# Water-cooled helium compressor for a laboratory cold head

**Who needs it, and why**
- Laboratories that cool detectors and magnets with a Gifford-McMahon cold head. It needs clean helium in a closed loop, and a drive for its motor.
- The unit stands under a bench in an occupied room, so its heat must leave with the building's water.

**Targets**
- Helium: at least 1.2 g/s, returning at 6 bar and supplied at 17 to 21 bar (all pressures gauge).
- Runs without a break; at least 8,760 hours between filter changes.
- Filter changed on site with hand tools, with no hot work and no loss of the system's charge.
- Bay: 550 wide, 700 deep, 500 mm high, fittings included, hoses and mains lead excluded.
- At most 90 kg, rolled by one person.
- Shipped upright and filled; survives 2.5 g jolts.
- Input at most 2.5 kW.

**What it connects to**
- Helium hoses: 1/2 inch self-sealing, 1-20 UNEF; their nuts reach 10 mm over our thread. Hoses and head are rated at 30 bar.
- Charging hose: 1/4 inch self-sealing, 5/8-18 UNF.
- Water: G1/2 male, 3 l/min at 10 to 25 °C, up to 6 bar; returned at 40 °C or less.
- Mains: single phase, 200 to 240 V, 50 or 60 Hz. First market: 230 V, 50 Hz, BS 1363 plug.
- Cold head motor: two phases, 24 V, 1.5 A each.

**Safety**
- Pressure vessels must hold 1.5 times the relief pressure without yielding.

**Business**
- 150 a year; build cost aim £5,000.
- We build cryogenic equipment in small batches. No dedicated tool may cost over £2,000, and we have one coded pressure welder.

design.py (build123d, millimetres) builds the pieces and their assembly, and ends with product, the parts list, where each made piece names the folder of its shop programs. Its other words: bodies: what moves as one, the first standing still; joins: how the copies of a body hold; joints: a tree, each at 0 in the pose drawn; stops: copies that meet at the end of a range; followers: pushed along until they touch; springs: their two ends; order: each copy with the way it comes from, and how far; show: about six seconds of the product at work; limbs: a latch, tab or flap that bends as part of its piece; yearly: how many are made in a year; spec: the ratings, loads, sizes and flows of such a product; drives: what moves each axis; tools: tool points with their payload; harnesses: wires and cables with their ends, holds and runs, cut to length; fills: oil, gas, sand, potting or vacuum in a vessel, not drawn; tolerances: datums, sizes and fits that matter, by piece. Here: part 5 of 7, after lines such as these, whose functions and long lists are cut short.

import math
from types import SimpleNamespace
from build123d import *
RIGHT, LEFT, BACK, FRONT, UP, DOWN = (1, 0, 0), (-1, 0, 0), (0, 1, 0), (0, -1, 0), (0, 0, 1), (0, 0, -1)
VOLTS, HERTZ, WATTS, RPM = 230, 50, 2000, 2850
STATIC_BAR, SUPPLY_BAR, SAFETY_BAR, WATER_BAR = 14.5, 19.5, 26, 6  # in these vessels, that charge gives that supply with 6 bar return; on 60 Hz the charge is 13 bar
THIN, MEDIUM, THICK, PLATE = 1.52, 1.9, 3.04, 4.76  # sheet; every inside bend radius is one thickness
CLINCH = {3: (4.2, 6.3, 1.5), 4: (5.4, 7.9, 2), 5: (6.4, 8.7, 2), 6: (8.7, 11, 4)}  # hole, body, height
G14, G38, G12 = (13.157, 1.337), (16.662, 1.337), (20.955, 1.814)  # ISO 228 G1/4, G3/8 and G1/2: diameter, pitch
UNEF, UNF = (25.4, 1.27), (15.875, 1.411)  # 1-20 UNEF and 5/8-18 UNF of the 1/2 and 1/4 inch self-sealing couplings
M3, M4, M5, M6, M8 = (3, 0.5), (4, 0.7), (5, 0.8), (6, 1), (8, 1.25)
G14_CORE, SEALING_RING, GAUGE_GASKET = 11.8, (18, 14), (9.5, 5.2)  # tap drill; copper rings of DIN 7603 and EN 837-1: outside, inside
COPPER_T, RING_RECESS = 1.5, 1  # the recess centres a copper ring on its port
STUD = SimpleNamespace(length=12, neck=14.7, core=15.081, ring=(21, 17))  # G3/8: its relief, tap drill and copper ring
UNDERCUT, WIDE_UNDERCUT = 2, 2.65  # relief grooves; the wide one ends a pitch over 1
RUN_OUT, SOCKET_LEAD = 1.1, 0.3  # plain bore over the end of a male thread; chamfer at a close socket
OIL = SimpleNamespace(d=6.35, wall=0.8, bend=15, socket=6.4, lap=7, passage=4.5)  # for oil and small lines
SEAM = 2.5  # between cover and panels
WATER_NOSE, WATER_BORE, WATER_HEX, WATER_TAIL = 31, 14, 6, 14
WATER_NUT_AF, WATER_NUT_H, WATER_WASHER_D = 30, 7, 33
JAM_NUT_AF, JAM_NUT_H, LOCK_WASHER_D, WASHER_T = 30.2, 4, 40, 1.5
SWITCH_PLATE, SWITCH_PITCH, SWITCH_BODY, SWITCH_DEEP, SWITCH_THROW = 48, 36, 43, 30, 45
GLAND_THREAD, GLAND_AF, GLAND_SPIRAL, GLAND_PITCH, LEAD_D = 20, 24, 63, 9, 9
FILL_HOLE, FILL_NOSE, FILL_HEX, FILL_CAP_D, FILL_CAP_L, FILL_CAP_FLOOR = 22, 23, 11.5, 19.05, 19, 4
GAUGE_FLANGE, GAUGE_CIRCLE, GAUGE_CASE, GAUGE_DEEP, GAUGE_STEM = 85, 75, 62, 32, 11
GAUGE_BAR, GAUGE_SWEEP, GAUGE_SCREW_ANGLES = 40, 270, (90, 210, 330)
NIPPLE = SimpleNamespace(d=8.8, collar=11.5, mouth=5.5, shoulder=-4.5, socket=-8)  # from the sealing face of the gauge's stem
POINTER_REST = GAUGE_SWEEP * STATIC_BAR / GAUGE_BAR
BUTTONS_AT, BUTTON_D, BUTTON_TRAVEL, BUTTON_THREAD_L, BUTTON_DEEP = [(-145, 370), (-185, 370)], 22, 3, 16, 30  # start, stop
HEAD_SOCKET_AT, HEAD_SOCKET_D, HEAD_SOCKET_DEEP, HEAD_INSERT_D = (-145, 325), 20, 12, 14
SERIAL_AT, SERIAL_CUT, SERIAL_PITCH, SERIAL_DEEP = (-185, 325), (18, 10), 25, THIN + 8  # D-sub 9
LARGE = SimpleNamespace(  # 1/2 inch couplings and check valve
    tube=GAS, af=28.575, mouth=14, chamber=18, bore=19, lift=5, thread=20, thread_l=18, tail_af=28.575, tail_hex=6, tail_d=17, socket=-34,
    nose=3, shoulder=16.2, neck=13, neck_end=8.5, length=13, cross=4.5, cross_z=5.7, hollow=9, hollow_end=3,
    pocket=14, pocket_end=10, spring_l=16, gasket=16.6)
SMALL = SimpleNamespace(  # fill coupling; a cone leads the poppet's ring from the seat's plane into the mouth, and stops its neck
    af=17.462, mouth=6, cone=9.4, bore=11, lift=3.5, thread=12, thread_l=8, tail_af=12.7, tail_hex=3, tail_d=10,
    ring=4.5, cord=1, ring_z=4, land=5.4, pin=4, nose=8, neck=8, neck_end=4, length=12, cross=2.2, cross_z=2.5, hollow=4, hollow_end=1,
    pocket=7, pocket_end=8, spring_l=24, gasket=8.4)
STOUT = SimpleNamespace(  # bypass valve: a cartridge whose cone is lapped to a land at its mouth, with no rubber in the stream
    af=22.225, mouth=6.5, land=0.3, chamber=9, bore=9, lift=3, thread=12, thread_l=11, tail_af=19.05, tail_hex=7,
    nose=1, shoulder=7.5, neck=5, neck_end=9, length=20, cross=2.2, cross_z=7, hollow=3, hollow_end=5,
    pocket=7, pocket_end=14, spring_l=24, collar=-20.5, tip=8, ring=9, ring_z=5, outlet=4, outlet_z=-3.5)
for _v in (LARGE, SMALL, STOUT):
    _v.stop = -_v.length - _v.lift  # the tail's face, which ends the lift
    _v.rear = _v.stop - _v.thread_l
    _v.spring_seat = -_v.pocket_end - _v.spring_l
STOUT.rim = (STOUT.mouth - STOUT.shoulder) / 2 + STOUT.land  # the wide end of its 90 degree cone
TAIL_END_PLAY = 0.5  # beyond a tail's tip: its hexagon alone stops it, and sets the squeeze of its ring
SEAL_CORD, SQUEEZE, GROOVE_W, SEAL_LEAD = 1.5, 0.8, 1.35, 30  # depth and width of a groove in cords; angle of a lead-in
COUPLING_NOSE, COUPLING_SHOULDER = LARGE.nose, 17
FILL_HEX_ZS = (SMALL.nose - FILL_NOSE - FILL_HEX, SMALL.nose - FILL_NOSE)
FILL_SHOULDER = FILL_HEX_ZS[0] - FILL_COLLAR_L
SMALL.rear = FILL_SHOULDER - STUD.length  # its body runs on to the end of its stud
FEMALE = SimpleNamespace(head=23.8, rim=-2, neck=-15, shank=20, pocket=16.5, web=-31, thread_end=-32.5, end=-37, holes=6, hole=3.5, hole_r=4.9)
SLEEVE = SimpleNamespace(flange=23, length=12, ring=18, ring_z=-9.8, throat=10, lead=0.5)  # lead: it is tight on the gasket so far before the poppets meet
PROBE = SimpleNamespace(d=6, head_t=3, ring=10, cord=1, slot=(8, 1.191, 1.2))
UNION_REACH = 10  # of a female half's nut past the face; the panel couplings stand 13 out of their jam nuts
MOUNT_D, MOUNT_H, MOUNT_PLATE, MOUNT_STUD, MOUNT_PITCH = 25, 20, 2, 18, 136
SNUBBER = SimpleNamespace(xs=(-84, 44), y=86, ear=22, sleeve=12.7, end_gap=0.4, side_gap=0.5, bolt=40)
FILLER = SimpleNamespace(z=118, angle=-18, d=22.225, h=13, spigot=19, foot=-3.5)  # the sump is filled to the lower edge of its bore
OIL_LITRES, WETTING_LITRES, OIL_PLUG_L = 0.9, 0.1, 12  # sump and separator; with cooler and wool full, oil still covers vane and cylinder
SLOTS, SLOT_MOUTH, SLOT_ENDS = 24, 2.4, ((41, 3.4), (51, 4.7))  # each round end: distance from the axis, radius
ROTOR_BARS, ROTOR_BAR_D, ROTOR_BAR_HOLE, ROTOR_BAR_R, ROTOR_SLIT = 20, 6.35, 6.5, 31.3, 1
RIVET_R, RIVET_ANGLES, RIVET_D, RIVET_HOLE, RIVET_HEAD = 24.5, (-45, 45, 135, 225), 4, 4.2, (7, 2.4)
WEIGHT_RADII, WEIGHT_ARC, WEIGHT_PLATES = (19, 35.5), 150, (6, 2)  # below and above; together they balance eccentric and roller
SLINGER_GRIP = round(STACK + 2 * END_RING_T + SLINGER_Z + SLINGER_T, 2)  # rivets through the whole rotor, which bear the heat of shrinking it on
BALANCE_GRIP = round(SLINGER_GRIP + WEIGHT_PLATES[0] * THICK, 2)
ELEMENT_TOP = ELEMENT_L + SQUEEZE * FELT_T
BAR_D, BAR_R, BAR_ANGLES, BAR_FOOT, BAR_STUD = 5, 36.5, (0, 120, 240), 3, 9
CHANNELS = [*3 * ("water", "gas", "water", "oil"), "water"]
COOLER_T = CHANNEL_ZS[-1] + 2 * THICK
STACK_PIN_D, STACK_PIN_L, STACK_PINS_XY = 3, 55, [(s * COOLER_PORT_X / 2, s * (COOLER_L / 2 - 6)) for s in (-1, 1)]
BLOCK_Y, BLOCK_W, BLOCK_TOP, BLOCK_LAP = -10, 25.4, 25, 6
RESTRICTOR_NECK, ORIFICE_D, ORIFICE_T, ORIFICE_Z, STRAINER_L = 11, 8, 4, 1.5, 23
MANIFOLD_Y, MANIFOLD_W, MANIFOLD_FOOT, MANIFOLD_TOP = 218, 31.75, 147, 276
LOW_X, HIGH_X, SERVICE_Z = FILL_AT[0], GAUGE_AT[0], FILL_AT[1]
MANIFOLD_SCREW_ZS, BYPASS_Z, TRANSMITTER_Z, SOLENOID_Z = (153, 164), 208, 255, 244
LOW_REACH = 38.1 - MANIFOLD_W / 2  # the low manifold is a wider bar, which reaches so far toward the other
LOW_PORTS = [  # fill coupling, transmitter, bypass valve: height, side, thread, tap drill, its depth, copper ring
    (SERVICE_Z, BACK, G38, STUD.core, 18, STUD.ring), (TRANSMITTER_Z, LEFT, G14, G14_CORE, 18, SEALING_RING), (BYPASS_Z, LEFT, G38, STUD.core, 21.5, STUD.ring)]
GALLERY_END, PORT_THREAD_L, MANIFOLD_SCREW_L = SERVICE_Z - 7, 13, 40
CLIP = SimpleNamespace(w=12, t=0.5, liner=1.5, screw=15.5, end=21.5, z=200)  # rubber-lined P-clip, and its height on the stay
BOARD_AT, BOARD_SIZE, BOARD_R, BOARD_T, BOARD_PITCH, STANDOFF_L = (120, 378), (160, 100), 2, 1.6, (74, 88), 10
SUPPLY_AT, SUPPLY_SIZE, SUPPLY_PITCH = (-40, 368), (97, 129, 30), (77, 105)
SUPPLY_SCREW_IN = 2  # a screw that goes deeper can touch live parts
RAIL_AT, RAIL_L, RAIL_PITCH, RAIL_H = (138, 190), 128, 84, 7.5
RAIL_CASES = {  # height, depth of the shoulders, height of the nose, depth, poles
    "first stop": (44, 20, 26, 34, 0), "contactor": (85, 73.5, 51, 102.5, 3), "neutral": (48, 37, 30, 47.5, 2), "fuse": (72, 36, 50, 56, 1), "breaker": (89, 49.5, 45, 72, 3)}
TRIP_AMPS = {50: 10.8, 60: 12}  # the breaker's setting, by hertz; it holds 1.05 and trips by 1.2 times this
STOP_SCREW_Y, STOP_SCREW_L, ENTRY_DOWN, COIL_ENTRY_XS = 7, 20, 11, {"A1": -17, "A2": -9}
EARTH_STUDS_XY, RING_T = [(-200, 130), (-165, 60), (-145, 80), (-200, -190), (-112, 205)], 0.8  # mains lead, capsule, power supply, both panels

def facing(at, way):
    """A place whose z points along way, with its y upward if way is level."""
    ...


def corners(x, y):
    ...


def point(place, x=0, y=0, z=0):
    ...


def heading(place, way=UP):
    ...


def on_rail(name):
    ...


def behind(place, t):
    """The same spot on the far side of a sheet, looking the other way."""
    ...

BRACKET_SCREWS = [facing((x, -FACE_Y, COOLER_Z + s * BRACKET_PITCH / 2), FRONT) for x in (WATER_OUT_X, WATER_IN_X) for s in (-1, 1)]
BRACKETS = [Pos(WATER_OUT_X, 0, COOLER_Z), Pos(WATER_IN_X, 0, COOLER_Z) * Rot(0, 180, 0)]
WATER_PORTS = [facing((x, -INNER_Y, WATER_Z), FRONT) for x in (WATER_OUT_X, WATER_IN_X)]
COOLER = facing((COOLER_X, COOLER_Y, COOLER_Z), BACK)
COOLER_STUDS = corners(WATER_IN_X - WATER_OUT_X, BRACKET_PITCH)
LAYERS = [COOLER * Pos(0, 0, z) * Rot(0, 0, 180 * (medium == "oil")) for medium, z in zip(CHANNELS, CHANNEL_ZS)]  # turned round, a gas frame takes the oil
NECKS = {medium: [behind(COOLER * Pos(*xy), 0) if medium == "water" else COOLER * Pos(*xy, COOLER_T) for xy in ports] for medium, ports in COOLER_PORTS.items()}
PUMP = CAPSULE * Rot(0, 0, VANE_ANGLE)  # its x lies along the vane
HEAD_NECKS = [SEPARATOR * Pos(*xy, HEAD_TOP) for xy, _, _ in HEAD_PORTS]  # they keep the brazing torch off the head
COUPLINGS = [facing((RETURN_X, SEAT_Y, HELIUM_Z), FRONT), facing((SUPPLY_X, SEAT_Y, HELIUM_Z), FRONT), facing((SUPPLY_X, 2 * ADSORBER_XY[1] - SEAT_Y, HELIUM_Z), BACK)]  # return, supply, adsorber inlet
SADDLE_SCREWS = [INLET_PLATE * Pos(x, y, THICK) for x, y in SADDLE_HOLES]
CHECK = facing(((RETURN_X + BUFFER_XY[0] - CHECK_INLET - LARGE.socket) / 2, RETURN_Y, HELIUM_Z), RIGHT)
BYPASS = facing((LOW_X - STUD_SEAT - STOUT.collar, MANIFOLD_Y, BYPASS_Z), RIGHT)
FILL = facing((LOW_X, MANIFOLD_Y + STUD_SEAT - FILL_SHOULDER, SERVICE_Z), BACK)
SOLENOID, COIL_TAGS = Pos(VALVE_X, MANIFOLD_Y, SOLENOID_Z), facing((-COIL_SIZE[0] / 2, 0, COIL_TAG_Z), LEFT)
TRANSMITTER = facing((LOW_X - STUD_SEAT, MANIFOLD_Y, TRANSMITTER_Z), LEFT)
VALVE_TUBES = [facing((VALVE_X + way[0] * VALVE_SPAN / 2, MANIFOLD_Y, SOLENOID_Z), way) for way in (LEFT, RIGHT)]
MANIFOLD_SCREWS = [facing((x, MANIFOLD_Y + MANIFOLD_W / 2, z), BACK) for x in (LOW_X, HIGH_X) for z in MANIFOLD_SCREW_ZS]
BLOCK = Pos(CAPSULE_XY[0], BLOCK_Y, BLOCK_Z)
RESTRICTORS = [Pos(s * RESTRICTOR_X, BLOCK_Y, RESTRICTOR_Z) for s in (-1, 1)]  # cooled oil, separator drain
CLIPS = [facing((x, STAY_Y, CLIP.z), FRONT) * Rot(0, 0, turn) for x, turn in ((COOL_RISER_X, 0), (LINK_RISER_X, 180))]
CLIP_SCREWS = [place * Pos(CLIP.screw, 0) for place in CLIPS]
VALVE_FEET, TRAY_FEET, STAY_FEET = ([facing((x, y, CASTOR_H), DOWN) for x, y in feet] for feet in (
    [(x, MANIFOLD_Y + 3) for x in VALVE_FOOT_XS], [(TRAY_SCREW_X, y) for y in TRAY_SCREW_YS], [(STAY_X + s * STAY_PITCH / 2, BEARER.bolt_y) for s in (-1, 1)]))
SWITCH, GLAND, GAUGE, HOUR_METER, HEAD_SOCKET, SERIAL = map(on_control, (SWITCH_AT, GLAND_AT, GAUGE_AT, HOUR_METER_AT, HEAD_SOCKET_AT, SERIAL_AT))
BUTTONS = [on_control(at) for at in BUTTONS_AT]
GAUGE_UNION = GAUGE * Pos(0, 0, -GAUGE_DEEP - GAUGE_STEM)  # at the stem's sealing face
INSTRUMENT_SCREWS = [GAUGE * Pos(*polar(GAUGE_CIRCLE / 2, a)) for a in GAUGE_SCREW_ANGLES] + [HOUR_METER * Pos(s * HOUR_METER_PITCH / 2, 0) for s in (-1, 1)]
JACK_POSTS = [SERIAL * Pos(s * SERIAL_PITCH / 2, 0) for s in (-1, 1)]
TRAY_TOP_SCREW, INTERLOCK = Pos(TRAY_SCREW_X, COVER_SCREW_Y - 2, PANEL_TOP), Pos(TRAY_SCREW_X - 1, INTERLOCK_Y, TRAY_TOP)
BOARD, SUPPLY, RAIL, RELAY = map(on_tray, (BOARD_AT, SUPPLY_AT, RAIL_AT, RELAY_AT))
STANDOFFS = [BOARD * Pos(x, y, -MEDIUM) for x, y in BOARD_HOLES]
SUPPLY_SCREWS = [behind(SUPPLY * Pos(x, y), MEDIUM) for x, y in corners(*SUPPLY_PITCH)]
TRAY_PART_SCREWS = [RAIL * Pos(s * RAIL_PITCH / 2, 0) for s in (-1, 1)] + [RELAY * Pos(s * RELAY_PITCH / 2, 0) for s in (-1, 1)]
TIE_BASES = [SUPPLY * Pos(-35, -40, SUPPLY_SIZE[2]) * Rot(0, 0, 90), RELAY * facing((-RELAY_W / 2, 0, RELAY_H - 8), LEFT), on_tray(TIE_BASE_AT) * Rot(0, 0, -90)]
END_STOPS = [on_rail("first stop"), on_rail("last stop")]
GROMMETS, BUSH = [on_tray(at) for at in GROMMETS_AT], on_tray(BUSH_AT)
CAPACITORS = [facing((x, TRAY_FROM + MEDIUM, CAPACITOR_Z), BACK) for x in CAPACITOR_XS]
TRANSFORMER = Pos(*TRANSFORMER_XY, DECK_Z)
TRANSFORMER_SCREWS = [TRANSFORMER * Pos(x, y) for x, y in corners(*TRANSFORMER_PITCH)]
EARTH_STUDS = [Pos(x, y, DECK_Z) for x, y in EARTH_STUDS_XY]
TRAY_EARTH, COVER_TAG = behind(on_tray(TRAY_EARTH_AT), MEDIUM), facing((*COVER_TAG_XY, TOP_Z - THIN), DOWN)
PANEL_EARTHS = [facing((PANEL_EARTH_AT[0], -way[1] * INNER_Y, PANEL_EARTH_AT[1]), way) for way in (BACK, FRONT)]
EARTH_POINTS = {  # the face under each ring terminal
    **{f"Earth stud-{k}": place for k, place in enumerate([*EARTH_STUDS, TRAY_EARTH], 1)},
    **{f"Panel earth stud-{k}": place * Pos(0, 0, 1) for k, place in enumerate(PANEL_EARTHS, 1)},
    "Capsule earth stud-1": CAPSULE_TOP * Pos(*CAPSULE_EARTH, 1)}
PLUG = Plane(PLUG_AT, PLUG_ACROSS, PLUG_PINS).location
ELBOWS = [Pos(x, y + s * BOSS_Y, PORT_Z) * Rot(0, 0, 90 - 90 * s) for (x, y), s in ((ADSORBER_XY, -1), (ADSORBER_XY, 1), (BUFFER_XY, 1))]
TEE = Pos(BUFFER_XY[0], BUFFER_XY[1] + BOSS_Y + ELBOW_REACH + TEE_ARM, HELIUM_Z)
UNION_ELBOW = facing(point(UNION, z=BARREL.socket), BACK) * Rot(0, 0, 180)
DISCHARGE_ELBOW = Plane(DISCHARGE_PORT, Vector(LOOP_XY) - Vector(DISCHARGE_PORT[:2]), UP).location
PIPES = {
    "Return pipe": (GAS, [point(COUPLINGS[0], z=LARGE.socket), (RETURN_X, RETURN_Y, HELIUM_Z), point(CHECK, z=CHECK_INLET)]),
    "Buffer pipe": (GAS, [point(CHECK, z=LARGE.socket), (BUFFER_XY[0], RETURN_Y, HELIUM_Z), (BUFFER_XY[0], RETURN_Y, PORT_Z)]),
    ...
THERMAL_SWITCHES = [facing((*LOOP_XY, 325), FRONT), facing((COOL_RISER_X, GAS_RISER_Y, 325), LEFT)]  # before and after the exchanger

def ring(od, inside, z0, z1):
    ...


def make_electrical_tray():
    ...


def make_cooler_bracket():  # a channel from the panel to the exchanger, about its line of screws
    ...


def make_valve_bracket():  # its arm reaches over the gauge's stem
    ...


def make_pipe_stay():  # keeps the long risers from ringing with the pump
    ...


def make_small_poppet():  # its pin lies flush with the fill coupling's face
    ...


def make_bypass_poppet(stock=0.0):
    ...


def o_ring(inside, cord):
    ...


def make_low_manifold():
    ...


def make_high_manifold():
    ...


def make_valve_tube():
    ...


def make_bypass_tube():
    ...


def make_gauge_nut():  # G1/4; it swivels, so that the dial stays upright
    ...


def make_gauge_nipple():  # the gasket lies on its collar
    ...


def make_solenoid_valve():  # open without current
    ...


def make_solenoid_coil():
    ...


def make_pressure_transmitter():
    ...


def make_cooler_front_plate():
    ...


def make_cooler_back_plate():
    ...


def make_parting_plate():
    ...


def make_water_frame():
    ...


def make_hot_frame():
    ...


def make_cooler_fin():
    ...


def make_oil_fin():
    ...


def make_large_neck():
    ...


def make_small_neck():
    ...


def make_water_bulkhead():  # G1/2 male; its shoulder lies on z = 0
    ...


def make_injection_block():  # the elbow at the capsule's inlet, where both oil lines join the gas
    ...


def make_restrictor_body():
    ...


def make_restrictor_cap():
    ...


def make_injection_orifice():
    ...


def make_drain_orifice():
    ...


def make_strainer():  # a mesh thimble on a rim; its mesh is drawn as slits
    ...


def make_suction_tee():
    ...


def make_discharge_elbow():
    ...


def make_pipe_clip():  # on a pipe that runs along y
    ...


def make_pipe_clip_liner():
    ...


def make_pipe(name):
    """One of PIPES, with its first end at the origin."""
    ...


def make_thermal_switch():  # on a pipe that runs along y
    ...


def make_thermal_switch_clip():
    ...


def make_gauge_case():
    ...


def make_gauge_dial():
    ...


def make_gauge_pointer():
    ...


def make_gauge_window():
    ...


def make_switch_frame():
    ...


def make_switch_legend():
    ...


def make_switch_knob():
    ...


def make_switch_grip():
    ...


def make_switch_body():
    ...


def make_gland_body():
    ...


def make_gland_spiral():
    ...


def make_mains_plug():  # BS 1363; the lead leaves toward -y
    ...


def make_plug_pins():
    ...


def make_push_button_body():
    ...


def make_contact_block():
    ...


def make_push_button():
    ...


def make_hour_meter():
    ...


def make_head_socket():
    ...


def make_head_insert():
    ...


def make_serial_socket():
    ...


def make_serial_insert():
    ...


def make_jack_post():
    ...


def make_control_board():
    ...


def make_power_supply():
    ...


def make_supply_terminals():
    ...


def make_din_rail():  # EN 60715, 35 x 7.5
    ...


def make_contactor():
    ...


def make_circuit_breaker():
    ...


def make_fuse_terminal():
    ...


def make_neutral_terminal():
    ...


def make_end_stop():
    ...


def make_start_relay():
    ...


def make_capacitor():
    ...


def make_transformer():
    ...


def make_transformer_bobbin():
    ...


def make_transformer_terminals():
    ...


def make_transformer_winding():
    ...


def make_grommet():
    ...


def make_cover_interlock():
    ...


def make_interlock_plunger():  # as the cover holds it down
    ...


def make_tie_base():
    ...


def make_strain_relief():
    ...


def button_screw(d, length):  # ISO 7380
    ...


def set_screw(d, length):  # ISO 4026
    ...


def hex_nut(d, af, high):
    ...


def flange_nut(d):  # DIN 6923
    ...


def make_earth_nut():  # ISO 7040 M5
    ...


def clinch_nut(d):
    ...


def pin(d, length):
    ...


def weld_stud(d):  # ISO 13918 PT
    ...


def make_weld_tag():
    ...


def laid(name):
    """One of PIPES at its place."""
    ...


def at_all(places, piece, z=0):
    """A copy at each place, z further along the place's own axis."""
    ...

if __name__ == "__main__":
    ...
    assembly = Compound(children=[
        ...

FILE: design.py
        FILL * make_small_poppet(),  # Small poppet-1
        FILL * Pos(0, 0, SMALL.ring_z) * o_ring(SMALL.ring, SMALL.cord),  # Small poppet seal-1
        BYPASS * make_bypass_poppet(),  # Bypass poppet-1
        BYPASS * Pos(0, 0, STOUT.rear + SQUEEZE * SEAL_CORD / 2) * o_ring(STOUT.thread, SEAL_CORD),  # Bypass body seal-1
        BYPASS * Pos(0, 0, STOUT.ring_z) * o_ring(STOUT.ring, SEAL_CORD),  # Bypass tip seal-1

        Location() * make_valve_bracket(),  # Valve bracket-1
        Pos(LOW_X, MANIFOLD_Y) * make_low_manifold(),  # Low manifold-1
        Pos(HIGH_X, MANIFOLD_Y) * make_high_manifold(),  # High manifold-1
        *at_all(MANIFOLD_SCREWS, button_screw(5, MANIFOLD_SCREW_L)),  # Manifold screw
        *at_all([behind(p, MANIFOLD_W + THICK) for p in MANIFOLD_SCREWS], clinch_nut(5)),  # Manifold nut
        *at_all(VALVE_TUBES, make_valve_tube()),  # Valve tube
        facing((LOW_X + LOW_REACH - OIL.lap, MANIFOLD_Y, BYPASS_Z), RIGHT) * make_bypass_tube(),  # Bypass tube-1
        SOLENOID * make_solenoid_valve(),  # Equalising valve-1
        SOLENOID * make_solenoid_coil(),  # Equalising valve coil-1
        TRANSMITTER * make_pressure_transmitter(),  # Pressure transmitter-1
        GAUGE_UNION * make_gauge_nipple(),  # Gauge nipple-1
        GAUGE_UNION * make_gauge_nut(),  # Gauge nut-1
        GAUGE_UNION * ring(*GAUGE_GASKET, -COPPER_T, 0),  # Gauge gasket-1
        *at_all(VALVE_FEET + TRAY_FEET, button_screw(6, 12)),  # Foot screw
        *at_all(STAY_FEET, button_screw(6, 16), THICK),  # Stay screw
        *at_all([behind(p, THICK + t) for feet, t in ((VALVE_FEET, THICK), (TRAY_FEET, MEDIUM), (STAY_FEET, THICK)) for p in feet], clinch_nut(6)),  # Foot nut

        COOLER * make_cooler_front_plate(),  # Cooler front plate-1
        *at_all(LAYERS[::2], make_water_frame()),  # Water frame
        *at_all(LAYERS[1::2], make_hot_frame()),  # Hot frame
        *at_all([p for p, medium in zip(LAYERS, CHANNELS) if medium != "oil"], make_cooler_fin()),  # Cooler fin
        *at_all([p for p, medium in zip(LAYERS, CHANNELS) if medium == "oil"], make_oil_fin()),  # Oil fin
        *at_all(LAYERS[:-1], make_parting_plate(), THICK),  # Parting plate
        COOLER * Pos(0, 0, COOLER_T - THICK) * make_cooler_back_plate(),  # Cooler back plate-1
        *at_all([COOLER * Pos(*xy) for xy in STACK_PINS_XY], pin(STACK_PIN_D, STACK_PIN_L)),  # Stack pin
        *at_all(NECKS["water"] + NECKS["gas"] + HEAD_NECKS[:3], make_large_neck()),  # Large neck
        *at_all(NECKS["oil"] + HEAD_NECKS[3:], make_small_neck()),  # Small neck
        *at_all([behind(COOLER * Pos(x, y), 0) for x, y in COOLER_STUDS], weld_stud(6)),  # Cooler stud
        *at_all(BRACKETS, make_cooler_bracket()),  # Cooler bracket
        *at_all([behind(COOLER * Pos(x, y), MEDIUM) for x, y in COOLER_STUDS], flange_nut(6)),  # Cooler nut
        *at_all([behind(p, THIN + MEDIUM) for p in BRACKET_SCREWS] + [behind(p, 2 * THICK) for p in SADDLE_SCREWS], clinch_nut(6)),  # Bracket nut
        *at_all(BRACKET_SCREWS + SADDLE_SCREWS, ring(12, 6.4, 0, 1.6)),  # Bracket washer
        *at_all(BRACKET_SCREWS + SADDLE_SCREWS, button_screw(6, 12), 1.6),  # Bracket screw
        *at_all(WATER_PORTS, make_water_bulkhead()),  # Water bulkhead
        *at_all(WATER_PORTS, ring(WATER_WASHER_D, 21.5, 0, WASHER_T), THIN),  # Water washer
        *at_all([p * Rot(0, 0, 30) for p in WATER_PORTS], hex_nut(G12[0], WATER_NUT_AF, WATER_NUT_H), THIN + WASHER_T),  # Water nut
        BLOCK * make_injection_block(),  # Injection block-1
        *at_all(RESTRICTORS, make_restrictor_body()),  # Restrictor body
        *at_all(RESTRICTORS, make_restrictor_cap()),  # Restrictor cap
        *at_all(RESTRICTORS, make_strainer(), ORIFICE_Z + ORIFICE_T),  # Strainer
        RESTRICTORS[0] * Pos(0, 0, ORIFICE_Z) * make_injection_orifice(),  # Injection orifice-1
        RESTRICTORS[1] * Pos(0, 0, ORIFICE_Z) * make_drain_orifice(),  # Drain orifice-1
        TEE * make_suction_tee(),  # Suction tee-1
        DISCHARGE_ELBOW * make_discharge_elbow(),  # Discharge elbow-1
        *at_all([*ELBOWS, UNION_ELBOW], make_pipe("Elbow pipe")),  # Elbow pipe
        *at_all([BLOCK * Rot(0, 0, a) * Pos(BLOCK_W / 2 - BLOCK_LAP, 0) for a in (180, 0)], make_pipe("Injection pipe")),  # Injection pipe
        laid("Return pipe"),  # Return pipe-1
        laid("Buffer pipe"),  # Buffer pipe-1
        laid("Suction pipe"),  # Suction pipe-1
        laid("Discharge pipe"),  # Discharge pipe-1
        laid("Cooled gas pipe"),  # Cooled gas pipe-1
        laid("Adsorber loop pipe"),  # Adsorber loop pipe-1
        laid("High feed pipe"),  # High feed pipe-1
        laid("Low feed pipe"),  # Low feed pipe-1
        laid("Hot oil pipe"),  # Hot oil pipe-1
        laid("Cooled oil pipe"),  # Cooled oil pipe-1
        laid("Oil drain pipe"),  # Oil drain pipe-1
        laid("Gauge pipe"),  # Gauge pipe-1
        laid("Water inlet pipe"),  # Water inlet pipe-1
        laid("Water outlet pipe"),  # Water outlet pipe-1
        Location() * make_pipe_stay(),  # Pipe stay-1
        *at_all(CLIPS, make_pipe_clip()),  # Pipe clip
        *at_all(CLIPS, make_pipe_clip_liner()),  # Pipe clip liner
        *at_all(CLIP_SCREWS, button_screw(5, 10), 2 * CLIP.t),  # Clip screw
        *at_all([behind(p, THICK) for p in CLIP_SCREWS], clinch_nut(5)),  # Clip nut
        THERMAL_SWITCHES[0] * make_thermal_switch(),  # Hot gas thermostat-1
        THERMAL_SWITCHES[0] * make_thermal_switch_clip(),  # Hot gas thermostat clip-1
        THERMAL_SWITCHES[1] * make_thermal_switch(),  # Cooled gas thermostat-1
        THERMAL_SWITCHES[1] * make_thermal_switch_clip(),  # Cooled gas thermostat clip-1

        GAUGE * make_gauge_case(),  # Gauge case-1
        GAUGE * make_gauge_dial(),  # Gauge dial-1
        GAUGE * Rot(0, 0, -POINTER_REST) * make_gauge_pointer(),  # Gauge pointer-1
        GAUGE * make_gauge_window(),  # Gauge window-1
        HOUR_METER * make_hour_meter(),  # Hour meter-1
        *at_all(INSTRUMENT_SCREWS, button_screw(3, 6), 2),  # Instrument screw
        *at_all([behind(p, THIN) for p in INSTRUMENT_SCREWS], clinch_nut(3)),  # Instrument nut
        SWITCH * make_switch_frame(),  # Mains switch frame-1
        SWITCH * make_switch_legend(),  # Mains switch legend-1
        SWITCH * make_switch_knob(),  # Mains switch knob-1
        SWITCH * make_switch_grip(),  # Mains switch grip-1
        SWITCH * make_switch_body(),  # Mains switch body-1
        GLAND * make_gland_body(),  # Cable gland-1
        GLAND * make_gland_spiral(),  # Gland spiral-1
        behind(GLAND, THIN) * hex_nut(GLAND_THREAD, 26, 6),  # Gland nut-1
        PLUG * make_mains_plug(),  # Mains plug-1
        PLUG * make_plug_pins(),  # Mains plug pins-1
        *at_all(BUTTONS, make_push_button_body()),  # Push button body
        *at_all(BUTTONS, make_contact_block()),  # Push button contacts
        *at_all(BUTTONS, make_push_button()),  # Push button
        *at_all([behind(p, THIN) for p in BUTTONS], hex_nut(BUTTON_D, 25, 4)),  # Push button nut
        HEAD_SOCKET * make_head_socket(),  # Cold head socket-1
        HEAD_SOCKET * make_head_insert(),  # Cold head socket insert-1
        behind(HEAD_SOCKET, THIN) * hex_nut(HEAD_SOCKET_D, 24, 4),  # Cold head socket nut-1
        SERIAL * make_serial_socket(),  # Serial socket-1
        SERIAL * make_serial_insert(),  # Serial socket insert-1
        *at_all(JACK_POSTS, make_jack_post()),  # Jack post

        Location() * make_electrical_tray(),  # Electrical tray-1
        *at_all([TRAY_TOP_SCREW] + [p * Pos(0, 0, 1) for p in TRAY_PART_SCREWS], button_screw(4, 8)),  # Tray screw
        *at_all([behind(TRAY_TOP_SCREW, THIN + MEDIUM)] + [behind(p, MEDIUM) for p in TRAY_PART_SCREWS], clinch_nut(4)),  # Tray nut
        *at_all(STANDOFFS, ring(CLINCH[3][0], 3, 0, STANDOFF_L)),  # Standoff
        BOARD * Pos(0, 0, STANDOFF_L - MEDIUM) * make_control_board(),  # Control board-1
        *at_all(STANDOFFS, button_screw(3, 6), STANDOFF_L + BOARD_T),  # Board screw
        SUPPLY * make_power_supply(),  # Power supply-1
        SUPPLY * make_supply_terminals(),  # Power supply terminals-1
        *at_all(SUPPLY_SCREWS, ring(7, 3.2, 0, 0.5)),  # Power supply washer
        *at_all(SUPPLY_SCREWS, button_screw(3, 4), 0.5),  # Power supply screw
        RAIL * make_din_rail(),  # Mounting rail-1
        *at_all(END_STOPS, make_end_stop()),  # Rail end stop
        *at_all([p * Pos(0, STOP_SCREW_Y) for p in END_STOPS], set_screw(4, STOP_SCREW_L), STOP_SCREW_L - 1),  # End stop screw
        on_rail("contactor") * make_contactor(),  # Contactor-1
        on_rail("neutral") * make_neutral_terminal(),  # Neutral terminal-1
        on_rail("fuse") * make_fuse_terminal(),  # Fuse terminal-1
        on_rail("breaker") * make_circuit_breaker(),  # Circuit breaker-1
        RELAY * make_start_relay(),  # Start relay-1
        CAPACITORS[0] * make_capacitor(),  # Run capacitor-1
        CAPACITORS[1] * make_capacitor(),  # Start capacitor-1
        *at_all([behind(p, MEDIUM) for p in CAPACITORS], flange_nut(8)),  # Capacitor nut
        *at_all(GROMMETS, make_grommet()),  # Grommet
        BUSH * make_strain_relief(),  # Strain relief bush-1
        *at_all(TIE_BASES, make_tie_base()),  # Tie base
        INTERLOCK * make_cover_interlock(),  # Cover interlock-1
        INTERLOCK * make_interlock_plunger(),  # Cover interlock plunger-1
        TRANSFORMER * make_transformer(),  # Transformer-1
        TRANSFORMER * make_transformer_bobbin(),  # Transformer bobbin-1
        TRANSFORMER * make_transformer_winding(),  # Transformer winding-1
        TRANSFORMER * make_transformer_terminals(),  # Transformer terminals-1
        *at_all(TRANSFORMER_SCREWS, button_screw(6, 12), 2),  # Transformer screw
        *at_all([p * Pos(0, 0, -THICK) for p in EARTH_STUDS] + [TRAY_EARTH * Pos(0, 0, -MEDIUM)], pin(5, 16)),  # Earth stud
        *at_all(PANEL_EARTHS, weld_stud(5)),  # Panel earth stud
        COVER_TAG * make_weld_tag(),  # Cover earth tag-1
        *at_all(EARTH_POINTS.values(), make_earth_nut(), RING_T),  # Earth nut
    ])


# ---------------------------------------------------------------- product

def copies(name, first, last=None):
    """The first so many copies of a piece, or those from first to last."""
    return [f"{name}-{k}" for k in (range(first, last + 1) if last else range(1, first + 1))]


def thread(male, size, z0, z1, place=Location()):
    return {"male": male, "d": size[0], "pitch": size[1], "from": point(place, z=z0), "to": point(place, z=z1)}


def chamber_thread(v):
    return thread(False, (v.thread, 1), v.rear + SEAL_CORD + RUN_OUT, v.stop + TAIL_END_PLAY - UNDERCUT)


def tail_thread(v):
    """It runs out before the plain neck on which the seal sits."""
    return thread(True, (v.thread, 1), v.stop, v.rear + SEAL_CORD)


def made(material, finish, *names, **more):
    return {name: {"folder": name.lower().replace(" ", "_"), "material": material, "finish": finish, **more} for name in names}


def standard(size, *names, **more):
    return {name: {"bought": size, **more} for name in names}


def unit(sold_as, *parts):
    """A bought unit: name, material, finish and grams of each of its parts."""
    return {name: {"bought": sold_as, "material": material, "finish": finish, "grams": grams} for name, material, finish, grams in parts}


def joined(how, *pairs):
    """Each pair is two copies, a list of copies and one copy, or two lists taken side by side."""
    listed = [(a if isinstance(a, list) else [a], b) for a, b in pairs]
    return [[one, b[k] if isinstance(b, list) else b, how] for a, b in listed for k, one in enumerate(a)]


def line(*run):
    return zip(run, run[1:])


def joint(name, kind, on, place, way=UP, **more):
    """A joint along or about the z of a place; it has the name of the body that it moves."""
    return {"name": name, "type": kind, "on": on, "moves": name, "at": point(place), "axis": heading(place, way), **more}


def put(what, way=None, travel=None, then=(), **more):
    """A step of the order: what comes from way, over travel; then lists the moves that lie further out."""
    step = {"put": what if isinstance(what, list) else [what], **more}
    if then:
        return {**step, "path": [tuple(Vector(way) * travel), *then]}
    return {**step, "from": way, "travel": travel} if way else step


def group(name, first, *steps):
    return {"group": name, "steps": [put(first), *steps]}


def valve_steps(way, k, spring, body, travel=70):
    """What goes onto a valve's tail once that is brazed and cold. Body and tail are screwed up dry and marked first, so that their pipes are brazed in line."""
    return [put(copy, way, travel) for copy in (f"Large body seal-{k}", spring, f"@large poppet {k}", body)]


def vessel_ends(name, k):
    return [group(f"{name} bottom", f"Vessel bottom-{k}", put(f"Vessel foot-{k}", DOWN, 20)),
            group(f"{name} inlet", f"Port boss-{2 * k}", put(f"Dip tube-{k}", DOWN, 30)),
            group(f"{name} head", f"Vessel head-{k}", put(f"Port boss-{2 * k - 1}", UP, 30), put(f"@{name} inlet", UP, 260))]


WHITE, BLACK, ZINC, STEEL, STAINLESS = "#dcdbd9 paint", "black paint", "zinc steel", "steel", "stainless steel"
S235, DC01, A2, BAR_STEEL, BRASS = "mild steel S235", "steel DC01", "stainless steel 304", "free-cutting steel 11SMnPb30", "brass C360"
A4, VESSEL_STEEL = "stainless steel 316", "pressure vessel steel P355"
LOCKED, HOT_LOCKED = "with nylon patch DIN 267-28", "with locking adhesive DIN 267-27"
M20, BUTTON_FINE, SOCKET_FINE = (GLAND_THREAD, 1.5), (BUTTON_D, 1), (HEAD_SOCKET_D, 1)

PIECES = {
    **made(DC01, WHITE, "Connection panel", "Control panel", "Cover"),
    **made(DC01, ZINC, "Base", "Deck bearer", "Electrical tray", "Cooler bracket", "Valve bracket", "Pipe stay", "Terminal cover", "Inlet plate"),
    **made(S235, BLACK, "Capsule shell", "Capsule foot", "Suction tube", "Sump boss", "Vessel shell", "Vessel foot", "Port boss", "Lifting lug", "Filler boss", "Terminal fence", "Cylinder peg", "Inlet saddle"),
    **made(VESSEL_STEEL, BLACK, "Bottom cap", "Top cap", "Crown plate", "Vessel bottom", "Vessel head"),
    **made(DC01, STEEL, "Discharge muffler", "Oil slinger"),
    **made("electrical steel M400-50A", STEEL, "Motor stator", "Motor rotor"),
    **made("copper winding", "copper", "Main winding", "Start winding"),
    **made("polyester film", "white plastic", "Slot liner", "Phase separator", flexible=True),
    **made("copper ETP", "copper", "Rotor bar", "End ring"),
    **made("brass C260", "brass", "Balance plate"),
    **made("aluminium 6061-T6", "aluminium", "Slinger spacer"),
    **made(A4, STAINLESS, "Cooler front plate", "Cooler back plate", "Parting plate", "Water frame", "Hot frame", "Cooler fin", "Oil fin", "Large neck", "Small neck"),
    **made("cast iron", "cast iron", "Pump cylinder", "Main bearing", "Lower bearing"),
    **made("cast iron GJL-300", "cast iron", "Roller"),
    **made("alloy steel 42CrMo4", STEEL, "Eccentric shaft"),
    **made("tool steel O1", STEEL, "Vane"),
    **made("spring steel", STEEL, "Discharge reed", "Vane spring"),
    **made(S235, STEEL, "Reed stop", "Dip tube", "Adsorber screen", "Sump tube"),
    **made(BAR_STEEL, STEEL, "Oil pickup", "Muffler spacer", "Bypass poppet"),
    **made(A2, STAINLESS, "Separator foot", "Separator floor", "Separator shell", "Separator head", "Inlet tube", "Drain tube",
           "Lower element disc", "Upper element disc", "Element core", "Element cage", "Element jacket", "Support bar",
           "Coupling spring", "Union spring", "Sleeve spring", "Check spring", "Bypass spring", "Fill spring", "Bypass shim", "Union nose"),
    **made(BAR_STEEL, ZINC, "Coupling body", "Union sleeve", "Fill body", "Fill tail", "Fill cap", "Snubber sleeve"),
    **made(BAR_STEEL, "blackened steel", "Large poppet", "Small poppet", "Union poppet"),
    **made("rubber FKM", "black rubber", "Large poppet seal"),
    **made(BRASS, "brass", "Coupling tail", "Union barrel", "Union nut", "Check valve body", "Bypass valve body", "Bypass tail", "Low manifold", "High manifold",
           "Gauge nut", "Gauge nipple", "Injection block", "Restrictor body", "Restrictor cap", "Injection orifice", "Drain orifice"),
    **made(BRASS, "bronze", "Water bulkhead"),
    **made("copper", "copper", *[name for name in PIPES if name.endswith("pipe")], "Valve tube", "Bypass tube"),
    **made("FR4", "green", "Control board"),

    **standard(f"ISO7380 M3x4 {LOCKED}", "Power supply screw"),
    **standard(f"ISO7380 M3x6 {LOCKED}", "Instrument screw", "Board screw", finish=STAINLESS),
    **standard(f"ISO7380 M4x8 {LOCKED}", "Tray screw", finish=STAINLESS),
    **standard(f"ISO7380 M4x20 {HOT_LOCKED}", "Muffler screw"),
    **standard(f"ISO7380 M5x10 {LOCKED}", "Panel screw", "Cover screw", "Clip screw", finish=STAINLESS),
    **standard(f"ISO7380 M5x{MANIFOLD_SCREW_L} {LOCKED}", "Manifold screw", finish=STAINLESS),
    **standard(f"ISO7380 M6x12 {LOCKED}", "Foot screw", "Bracket screw", "Transformer screw", finish=STAINLESS),
    **standard(f"ISO7380 M6x16 {LOCKED}", "Stay screw", finish=STAINLESS),
    **standard(f"ISO4017 M6x12 {LOCKED}", "Vessel screw", finish=STAINLESS),

    **standard(f"ISO4017 M8x{SNUBBER.bolt}", "Snubber bolt", finish=ZINC),
    **standard(f"ISO2338 {STACK_PIN_D}x{STACK_PIN_L}", "Stack pin", material=A4, finish=STAINLESS),
    **standard(f"ISO4026 M4x{STOP_SCREW_L}", "End stop screw"),
    **standard(f"ISO4762 M4x12 {HOT_LOCKED}", "Reed screw"),
    **standard(f"ISO4762 M6x25 {HOT_LOCKED}", "Pump screw"),
    **standard(f"RIVET {RIVET_D}x{SLINGER_GRIP}", "Slinger rivet", material="cold-heading steel C10C", finish=STEEL),
    **standard(f"RIVET {RIVET_D}x{BALANCE_GRIP}", "Balance rivet", material="cold-heading steel C10C", finish=STEEL),
    **standard("ISO7089 M3", "Power supply washer"),
    **standard("ISO7089 M6", "Vessel washer", "Bracket washer", finish=STAINLESS),
    **standard("ISO7040 M5", "Earth nut"),
    **standard("CLINCH M3", "Instrument nut"),
    **standard("CLINCH M4", "Tray nut"),
    **standard("CLINCH M5", "Skirt nut", "Clip nut", "Manifold nut"),
    **standard("CLINCH M6", "Deck nut", "Foot nut", "Bracket nut"),
    **standard("STUD M5x16", "Earth stud"),
    **standard("STUD M6x12", "Castor stud"),
    **standard("STUD M6x16", "Bearer stud"),
    **standard(f"STANDOFF M3x{STANDOFF_L}", "Standoff"),
    **standard(f"ORING {LARGE.thread}x{SEAL_CORD}", "Large body seal", material="rubber FKM"),
    **standard(f"ORING {SLEEVE.ring}x{SEAL_CORD}", "Union sleeve seal", material="rubber FKM"),
    **standard(f"ORING {PROBE.ring}x{PROBE.cord}", "Union poppet seal", material="rubber FKM"),
    **standard(f"ORING {STOUT.ring}x{SEAL_CORD}", "Bypass tip seal", material="rubber FKM"),
    **standard(f"ORING {STOUT.thread}x{SEAL_CORD}", "Bypass body seal", material="rubber FKM"),
    **standard(f"ORING {SMALL.ring}x{SMALL.cord}", "Small poppet seal", material="rubber FKM"),

    **unit("hexagon flange nut DIN 6923 M6, serrated", *[(name, ZINC, ZINC, 3.3) for name in ("Castor nut", "Mount nut", "Cooler nut", "Bearer nut")]),
    **unit("hexagon flange nut DIN 6923 M8, serrated", *[(name, ZINC, ZINC, 7.9) for name in ("Capacitor nut", "Snubber nut")]),
    **unit("all-metal lock nut DIN 980 V M4, stainless", ("Element nut", A2, STAINLESS, 0.9)),
    **unit("blind rivet nut M5 with spacer head", ("Spacer nut", ZINC, ZINC, 2.3)),
    **unit("weld stud ISO 13918 PT M5 x 12", ("Capsule earth stud", S235, "copper", 2), ("Panel earth stud", S235, "copper", 2)),
    **unit("weld tag 6.3 x 0.8, DIN 46244", ("Cover earth tag", S235, "copper", 0.7)),
    **unit("jam nut 1-20 UNEF", ("Jam nut", ZINC, ZINC, 8.5)),
    **unit("toothed lock washer 1 inch", ("Toothed washer", ZINC, ZINC, 5)),
    **unit("back nut G1/2", ("Water nut", A2, STAINLESS, 24)),
    **unit("plain washer 21.5 x 33 x 1.5", ("Water washer", A2, STAINLESS, 6)),
    **unit("flat sealing ring DIN 7603 14 x 18 x 1.5, copper", ("Sealing ring", "copper", "copper", 1.3)),
    **unit("flat sealing ring DIN 7603 17 x 21 x 1.5, copper", ("Large sealing ring", "copper", "copper", 1.6)),
    **unit("screw plug DIN908 G1/4, steel, hexagon socket 6", ("Oil plug", S235, ZINC, 16)),
    **unit("bore circlip DIN 472 35 x 1.5, groove 37 x 1.6", ("Terminal circlip", "spring steel", "blackened spring steel", 3.3)),
    **unit("flat gauge gasket EN 837-1 for G1/4, copper", ("Gauge gasket", "copper", "copper", 0.7)),
    **unit("face gasket for a 1/2 inch self-sealing coupling, FKM", ("Coupling gasket", "rubber FKM", "black rubber", 0.3)),
    **unit("face gasket for a 1/4 inch self-sealing coupling, FKM", ("Fill gasket", "rubber FKM", "black rubber", 0.15)),
    **unit("swivel castor, top plate 60 x 60, 50 x 20 grey tyre, 40 kg", ("Castor plate", ZINC, ZINC, 86), ("Castor fork", ZINC, ZINC, 93),
           ("Castor wheel", "PP", "#5f8f7f plastic", 24), ("Castor tyre", "rubber", "#a8a296 rubber", 9)),
    **unit("chloroprene bobbin mount 25 x 20, 60 Shore A, studs M6 x 18", ("Mount plate", ZINC, ZINC, 11.3), ("Mount rubber", "rubber CR", "black rubber", 8.8)),
    **unit("sealed motor protector, thermal cut-out, opens at 130 C, 250 V 16 A", ("Winding protector", S235, "nickel", 6)),
    **unit("hermetic glass terminal, three pins, 25 A 600 V", ("Glass terminal", S235, STEEL, 17), ("Glass terminal bead", "glass", "green", 1.6), ("Glass terminal pin", "stainless steel 430", "nickel", 1.7)),
    **unit("moulded terminal plug, three sockets, 25 A 600 V", ("Terminal plug", "PBT-GF30 V0", "black plastic", 24)),
    **unit("weld stud ISO 13918 PT M6 x 12, stainless", ("Cooler stud", A2, STAINLESS, 2.8)),
    **unit("activated charcoal, granules", ("Charcoal", "charcoal", "black", 650)),
    **unit("glass wool pad 108 x 10", ("Filter pad", "glass wool", "white", 14)),
    **unit("glass fibre needle felt pad 67 x 3, 550 C", ("Element seal", "glass fibre felt", "white", 1.5)),
    **unit("coarse glass wool, wound", ("Coarse wool", "glass wool", "white", 23)),
    **unit("fine glass wool, wound", ("Fine wool", "glass wool", "white", 21), ("Outer wool", "glass wool", "white", 23)),
    **unit("knitted stainless filter mesh", ("Drain mesh", A2, STAINLESS, 39), ("Outer mesh", A2, STAINLESS, 57)),
    **unit("mesh strainer thimble 11 x 23, 0.1 mm", ("Strainer", A2, STAINLESS, 1.5)),
    **unit("capillary tee 1/2 inch", ("Suction tee", "copper", "copper", 22)),
    **unit("capillary street elbow 1/2 inch", ("Discharge elbow", "copper", "copper", 18)),
    **unit("corrugated stainless hose DN 10 with one braid, 100 bar, 350 long, with 1/2 inch brazing sockets", ("Adsorber hose", A4, STAINLESS, 120)),
    **unit("P-clip DIN 3016, 13 mm, band 12 x 0.5, rubber-lined steel", ("Pipe clip", ZINC, ZINC, 3.8), ("Pipe clip liner", "rubber NBR", "black rubber", 1.4)),
    **unit(f"safety relief valve G1/4, {SAFETY_BAR} bar", ("Safety valve", "brass", "brass", 85)),
    **unit("solenoid valve 1/4 inch solder ends, normally open, 24 V 8 W, 45 bar", ("Equalising valve", "brass", "brass", 140), ("Equalising valve coil", "PA6-GF30 V0", "black plastic", 150)),
    **unit("pressure transmitter 0 to 25 bar, 4-20 mA, 24 V, G1/4, M12 plug", ("Pressure transmitter", "stainless steel 316", STAINLESS, 80)),
    **unit("clip-on pipe thermostat, opens at 110 C, 24 V", ("Hot gas thermostat", "bakelite", "black plastic", 5), ("Hot gas thermostat clip", "spring steel", STAINLESS, 3)),
    **unit("clip-on pipe thermostat, opens at 55 C, 24 V", ("Cooled gas thermostat", "bakelite", "black plastic", 5), ("Cooled gas thermostat clip", "spring steel", STAINLESS, 3)),
    **unit(f"back-entry pressure gauge 63 with front flange, 0 to {GAUGE_BAR} bar, G1/4", ("Gauge case", A2, "chrome", 150), ("Gauge dial", "aluminium", "white paint", 4),
           ("Gauge pointer", "aluminium", BLACK, 0.4), ("Gauge window", "PC", "clear", 6.5)),
    **unit("rotary cam switch 16 A 400 V, 0-1 at 45 degrees, 2-pole, plate 48 x 48", ("Mains switch frame", "ABS", "black plastic", 12), ("Mains switch legend", "aluminium", "aluminium", 3),
           ("Mains switch knob", "PA6", "light grey plastic", 5), ("Mains switch grip", "PA6", "black plastic", 6), ("Mains switch body", "PA6-GF30 V0", "black plastic", 60)),
    **unit("cable gland M20 x 1.5 with spiral bend guard, nylon", ("Cable gland", "PA6", "black plastic", 6), ("Gland spiral", "PA6", "black plastic", 11)),
    **unit("gland lock nut M20 x 1.5, nylon", ("Gland nut", "PA6", "black plastic", 2)),
    **unit("mains plug BS 1363, 250 V, with 13 A fuse", ("Mains plug", "PA6", "black plastic", 40), ("Mains plug pins", "brass", "brass", 18)),
    **unit("stainless push button for a 22 hole, momentary, 1 NO (start) or 1 NC (stop), 5 A, ring light 24 V", ("Push button body", A2, STAINLESS, 22), ("Push button", A2, STAINLESS, 4.8),
           ("Push button contacts", "PBT-GF30 V0", "blue plastic", 7)),
    **unit("panel nut M22 x 1", ("Push button nut", "brass", "nickel", 5)),
    **unit("hour meter 24 V 0.2 W, flange mount", ("Hour meter", "ABS", "black plastic", 45)),
    **unit("circular panel socket 20 mm, 4 poles, 5 A", ("Cold head socket", "zinc", "nickel", 20), ("Cold head socket insert", "PBT-GF30 V0", "black plastic", 5)),
    **unit("panel nut M20 x 1", ("Cold head socket nut", "brass", "nickel", 5)),
    **unit("D-sub 9 panel socket, solder cups", ("Serial socket", ZINC, "nickel", 6), ("Serial socket insert", "PBT-GF30 V0", "black plastic", 2)),
    **unit("D-sub jack post M3", ("Jack post", "brass", "nickel", 1)),
    **unit("enclosed power supply 230 V to 24 V, 108 W", ("Power supply", "aluminium", "aluminium", 320), ("Power supply terminals", "PBT-GF30 V0", "black plastic", 20)),
    **unit("top-hat rail EN 60715 35 x 7.5", ("Mounting rail", ZINC, ZINC, 40)),
    **unit("end stop for top-hat rail", ("Rail end stop", "PA6", "grey plastic", 8)),
    **unit("contactor 3-pole 25 A 400 V, coil 24 V DC 5.4 W", ("Contactor", "PA6-GF30 V0", "light grey plastic", 254)),
    **unit("rail terminal, two bridged, 4 mm2, 32 A", ("Neutral terminal", "PA6 V0", "blue plastic", 18)),
    **unit("rail fuse terminal with fuse T5A 250 V, 5 x 20", ("Fuse terminal", "PA6 V0", "dark grey plastic", 20)),
    **unit(f"motor-protective circuit breaker 3-pole, set to {TRIP_AMPS[HERTZ]} A, class 10, temperature compensated", ("Circuit breaker", "PA6-GF30 V0", "light grey plastic", 260)),
    **unit("rubber grommet for a 16 hole, bore 12", ("Grommet", "rubber", "black rubber", 1.3)),
    **unit("split strain relief bush for a 16 hole, nylon", ("Strain relief bush", "PA6", "black plastic", 1.8)),
    **unit("self-adhesive cable tie base 13 x 13", ("Tie base", "PA6", "white plastic", 0.3)),
    **unit("snap-in plunger switch for a 10 hole, 1 NO, 24 V 3 A", ("Cover interlock", "PA6 V0", "black plastic", 3), ("Cover interlock plunger", "acetal (POM)", "white plastic", 0.4)),
    **unit("potential start relay 230 V 35 A", ("Start relay", "bakelite", "black plastic", 110)),
    **unit("motor run capacitor 35 uF 450 V, M8 stud", ("Run capacitor", "PP V0", "white plastic", 160)),
    **unit("motor start capacitor 125 uF 450 V with bleed resistor, M8 stud", ("Start capacitor", "PP V0", "black plastic", 150)),
    **unit("autotransformer on a 500 VA core, class F, taps 200, 220, 230 and 240 V, with thermal cut-out 125 C",
           ("Transformer", "laminated silicon steel", "blackened steel", 4830), ("Transformer winding", "copper", "copper", 1520),
           ("Transformer bobbin", "PA6-GF30 V0", "white plastic", 48), ("Transformer terminals", "PA6 V0", "orange plastic", 40)),
}
for _name in ("Mount rubber", "Grommet", "Hot gas thermostat clip", "Cooled gas thermostat clip", "Pipe clip", "Pipe clip liner", "Terminal circlip"):
    PIECES[_name]["flexible"] = True

THREADS = {
    "Coupling body": [thread(True, UNEF, COUPLING_NOSE, 2 - COUPLING_SHOULDER), chamber_thread(LARGE)],
    "Coupling tail": [tail_thread(LARGE)],
    "Check valve body": [chamber_thread(LARGE)],
    "Union poppet": [thread(True, M4, FEMALE.end, FEMALE.web - RUN_OUT)],
    "Union nose": [thread(False, M4, FEMALE.end, FEMALE.thread_end)],
    "Union nut": [thread(False, UNEF, UNION_REACH, 0)],
    "Bypass valve body": [chamber_thread(STOUT), thread(True, G38, STOUT.collar + STUD.length, STOUT.collar + WIDE_UNDERCUT)],
    "Bypass tail": [tail_thread(STOUT)],
    "Fill body": [thread(True, UNF, SMALL.nose, FILL_HEX_ZS[1] + 2.5), thread(True, G38, SMALL.rear, FILL_SHOULDER - WIDE_UNDERCUT),
                  thread(False, (SMALL.thread, 1), SMALL.rear + UNDERCUT, SMALL.rear + SMALL.thread_l + RUN_OUT)],
    "Fill tail": [thread(True, (SMALL.thread, 1), SMALL.rear + SMALL.thread_l, SMALL.rear + 1.5)],
    "Fill cap": [thread(False, UNF, FILL_CAP_FLOOR - FILL_CAP_L, -WIDE_UNDERCUT)],
    "Gauge nut": [thread(False, G14, GAUGE_STEM - 1, NIPPLE.shoulder + WIDE_UNDERCUT)],
    "Low manifold": [thread(False, size, MANIFOLD_W / 2 - RING_RECESS, MANIFOLD_W / 2 - PORT_THREAD_L, facing((0, 0, z), way)) for z, way, size, *_ in LOW_PORTS],
    "Support bar": [thread(True, M4, ELEMENT_TOP + BAR_STUD, ELEMENT_TOP + 1.2)],
    "Filler boss": [thread(False, G14, FILLER.h, FILLER.foot)],
    "Oil plug": [thread(True, G14, -UNDERCUT, -OIL_PLUG_L)],
    "Water bulkhead": [thread(True, G12, WATER_NOSE, 2.75)],
    **{name: [thread(False, M6, 0, 6)] for name in ("Castor nut", "Mount nut", "Cooler nut", "Bearer nut")},
    "Element nut": [thread(False, M4, 0, 4.2)],
    **{name: [thread(False, M8, 0, 8)] for name in ("Capacitor nut", "Snubber nut")},
    "Spacer nut": [thread(False, M5, SEAM, -8)],
    **{name: [thread(True, M5, 12, 1)] for name in ("Capsule earth stud", "Panel earth stud")},
    "Jam nut": [thread(False, UNEF, 0, JAM_NUT_H)],
    "Water nut": [thread(False, G12, 0, WATER_NUT_H)],
    "Mount plate": [thread(True, M6, 0, MOUNT_STUD)],
    "Cooler stud": [thread(True, M6, 12, 1)],
    "Safety valve": [thread(True, G14, 0, -11)],
    "Pressure transmitter": [thread(True, G14, 0, -12)],
    "Gauge case": [thread(True, G14, -GAUGE_DEEP, -GAUGE_DEEP - GAUGE_STEM)],
    "Mains switch frame": [thread(True, M4, 0, -10, Pos(x, y)) for x, y in corners(SWITCH_PITCH, SWITCH_PITCH)],
    "Mains switch body": [thread(False, M4, -THIN, -13, Pos(x, y)) for x, y in corners(SWITCH_PITCH, SWITCH_PITCH)],
    "Cable gland": [thread(True, M20, 0, -10), thread(True, M20, 4, 16)],
    "Gland spiral": [thread(False, M20, 7, 16)],
    "Gland nut": [thread(False, M20, 0, 6)],
    "Push button body": [thread(True, BUTTON_FINE, 0, -BUTTON_THREAD_L)],
    "Push button nut": [thread(False, BUTTON_FINE, 0, 4)],
    "Cold head socket": [thread(True, SOCKET_FINE, 0, -HEAD_SOCKET_DEEP)],
    "Cold head socket nut": [thread(False, SOCKET_FINE, 0, 4)],
    "Serial socket": [thread(False, M3, -THIN, -THIN - 4, Pos(s * SERIAL_PITCH / 2, 0)) for s in (-1, 1)],
    "Rail end stop": [thread(False, M4, RAIL_CASES["first stop"][3], RAIL_H - 2, Pos(0, STOP_SCREW_Y))],
    "Jack post": [thread(True, M3, 0, -6)],
    "Power supply": [thread(False, M3, 0, SUPPLY_SCREW_IN, Pos(x, y)) for x, y in corners(*SUPPLY_PITCH)],
    **{name: [thread(True, M8, 0, -10)] for name in ("Run capacitor", "Start capacitor")},
}
for _name, _threads in THREADS.items():
    PIECES[_name]["threads"] = _threads

VALVES = {  # place, sizes, poppet, its seal, spring, seat, stop
    "return poppet": (COUPLINGS[0], LARGE, "Large poppet-1", "Large poppet seal-1", "Coupling spring-1", "Coupling body-1", "Coupling tail-1"),
    "supply poppet": (COUPLINGS[1], LARGE, "Large poppet-2", "Large poppet seal-2", "Coupling spring-2", "Coupling body-2", "Coupling tail-2"),
    "check poppet": (CHECK, LARGE, "Large poppet-4", "Large poppet seal-4", "Check spring-1", "Check valve body-1", "Coupling tail-4"),
    "bypass poppet": (BYPASS, STOUT, "Bypass poppet-1", None, "Bypass spring-1", "Bypass valve body-1", "Bypass tail-1"),
    "fill poppet": (FILL, SMALL, "Small poppet-1", "Small poppet seal-1", "Fill spring-1", "Fill body-1", "Fill tail-1"),
}
BUTTON_NAMES = ["start button", "stop button"]
VANE_WAY = heading(PUMP, RIGHT)
LINERS, CAGE_BARS, BALANCE_PLATES = copies("Slot liner", SLOTS), copies("Rotor bar", ROTOR_BARS), copies("Balance plate", sum(WEIGHT_PLATES))
ROTOR_RIVETS = copies("Slinger rivet", 2) + copies("Balance rivet", 2)
COOLER_SHEETS = ["Cooler front plate-1", *copies("Parting plate", len(CHANNELS) - 1), "Cooler back plate-1"]
COOLER_FRAMES = [f"{'Hot' if k % 2 else 'Water'} frame-{k // 2 + 1}" for k in range(len(CHANNELS))]
FIN_KINDS = ["Oil fin" if medium == "oil" else "Cooler fin" for medium in CHANNELS]
COOLER_FINS = [f"{kind}-{FIN_KINDS[:k].count(kind) + 1}" for k, kind in enumerate(FIN_KINDS)]

ORDER = [
    put("Base-1"),
    put(copies("Skirt nut", 4), BACK, 5, [(0, 0, -40)]),
    put(copies("Skirt nut", 5, 8), FRONT, 5, [(0, 0, -40)]),
    put(copies("Deck nut", 14) + copies("Earth stud", 5), DOWN, 50),
    put(copies("Castor stud", 16) + copies("Bearer stud", 2), UP, 40),
    *[put(copy, DOWN, 50) for copy in ("Deck bearer-1", copies("Bearer nut", 2) + copies("Snubber bolt", 4))],
    *[put(copies("Snubber nut", k, k + 3), UP, 50) for k in (1, 5)],
    *[put([f"Castor {part}-{k}" for part in ("plate", "fork", "wheel", "tyre")], DOWN, 80) for k in range(1, 5)],
    *[put(copies("Castor nut", 16)[k::4], DOWN, 8, [(x, y, 0), (0, 0, -80)]) for k, (x, y) in enumerate(corners(40, 40))],
    *[put([f"Mount rubber-{k}", *copies("Mount plate", 2 * k - 1, 2 * k)], UP, 70) for k in range(1, 5)],
    put(copies("Mount nut", 4), DOWN, 80),

    group("shaft", "Eccentric shaft-1", put("Oil pickup-1", DOWN, 30)),
    # Shaft, roller and bearings are graded and paired to 0.02 to 0.03 of play. The lower bearing is centred on the bore by gauge,
    # the roller's gap is proved all round, and the main bearing is tightened while the shaft turns freely
    group("pump", "Pump cylinder-1", put("Lower bearing-1", DOWN, 30), put(copies("Pump screw", 4), DOWN, 50),
          put("@shaft", UP, 90), put("Roller-1", UP, 190), put("Vane-1", UP, 190), put("Main bearing-1", UP, 160), put(copies("Pump screw", 5, 8), UP, 170),
          put("Discharge reed-1", UP, 140), put("Reed stop-1", UP, 140), put(copies("Reed screw", 2), UP, 150),
          *[put(copy, UP, 150) for copy in (copies("Muffler spacer", 3), "Discharge muffler-1", copies("Muffler screw", 3))], put("Vane spring-1", VANE_WAY, 50)),
    group("stator", "Motor stator-1", put(LINERS, UP, 100), put("Main winding-1", in_place="wound"), put("Phase separator-1", DOWN, 30), put("Phase separator-2", UP, 30),
          put("Start winding-1", in_place="wound"), put("Winding protector-1", UP, 20)),
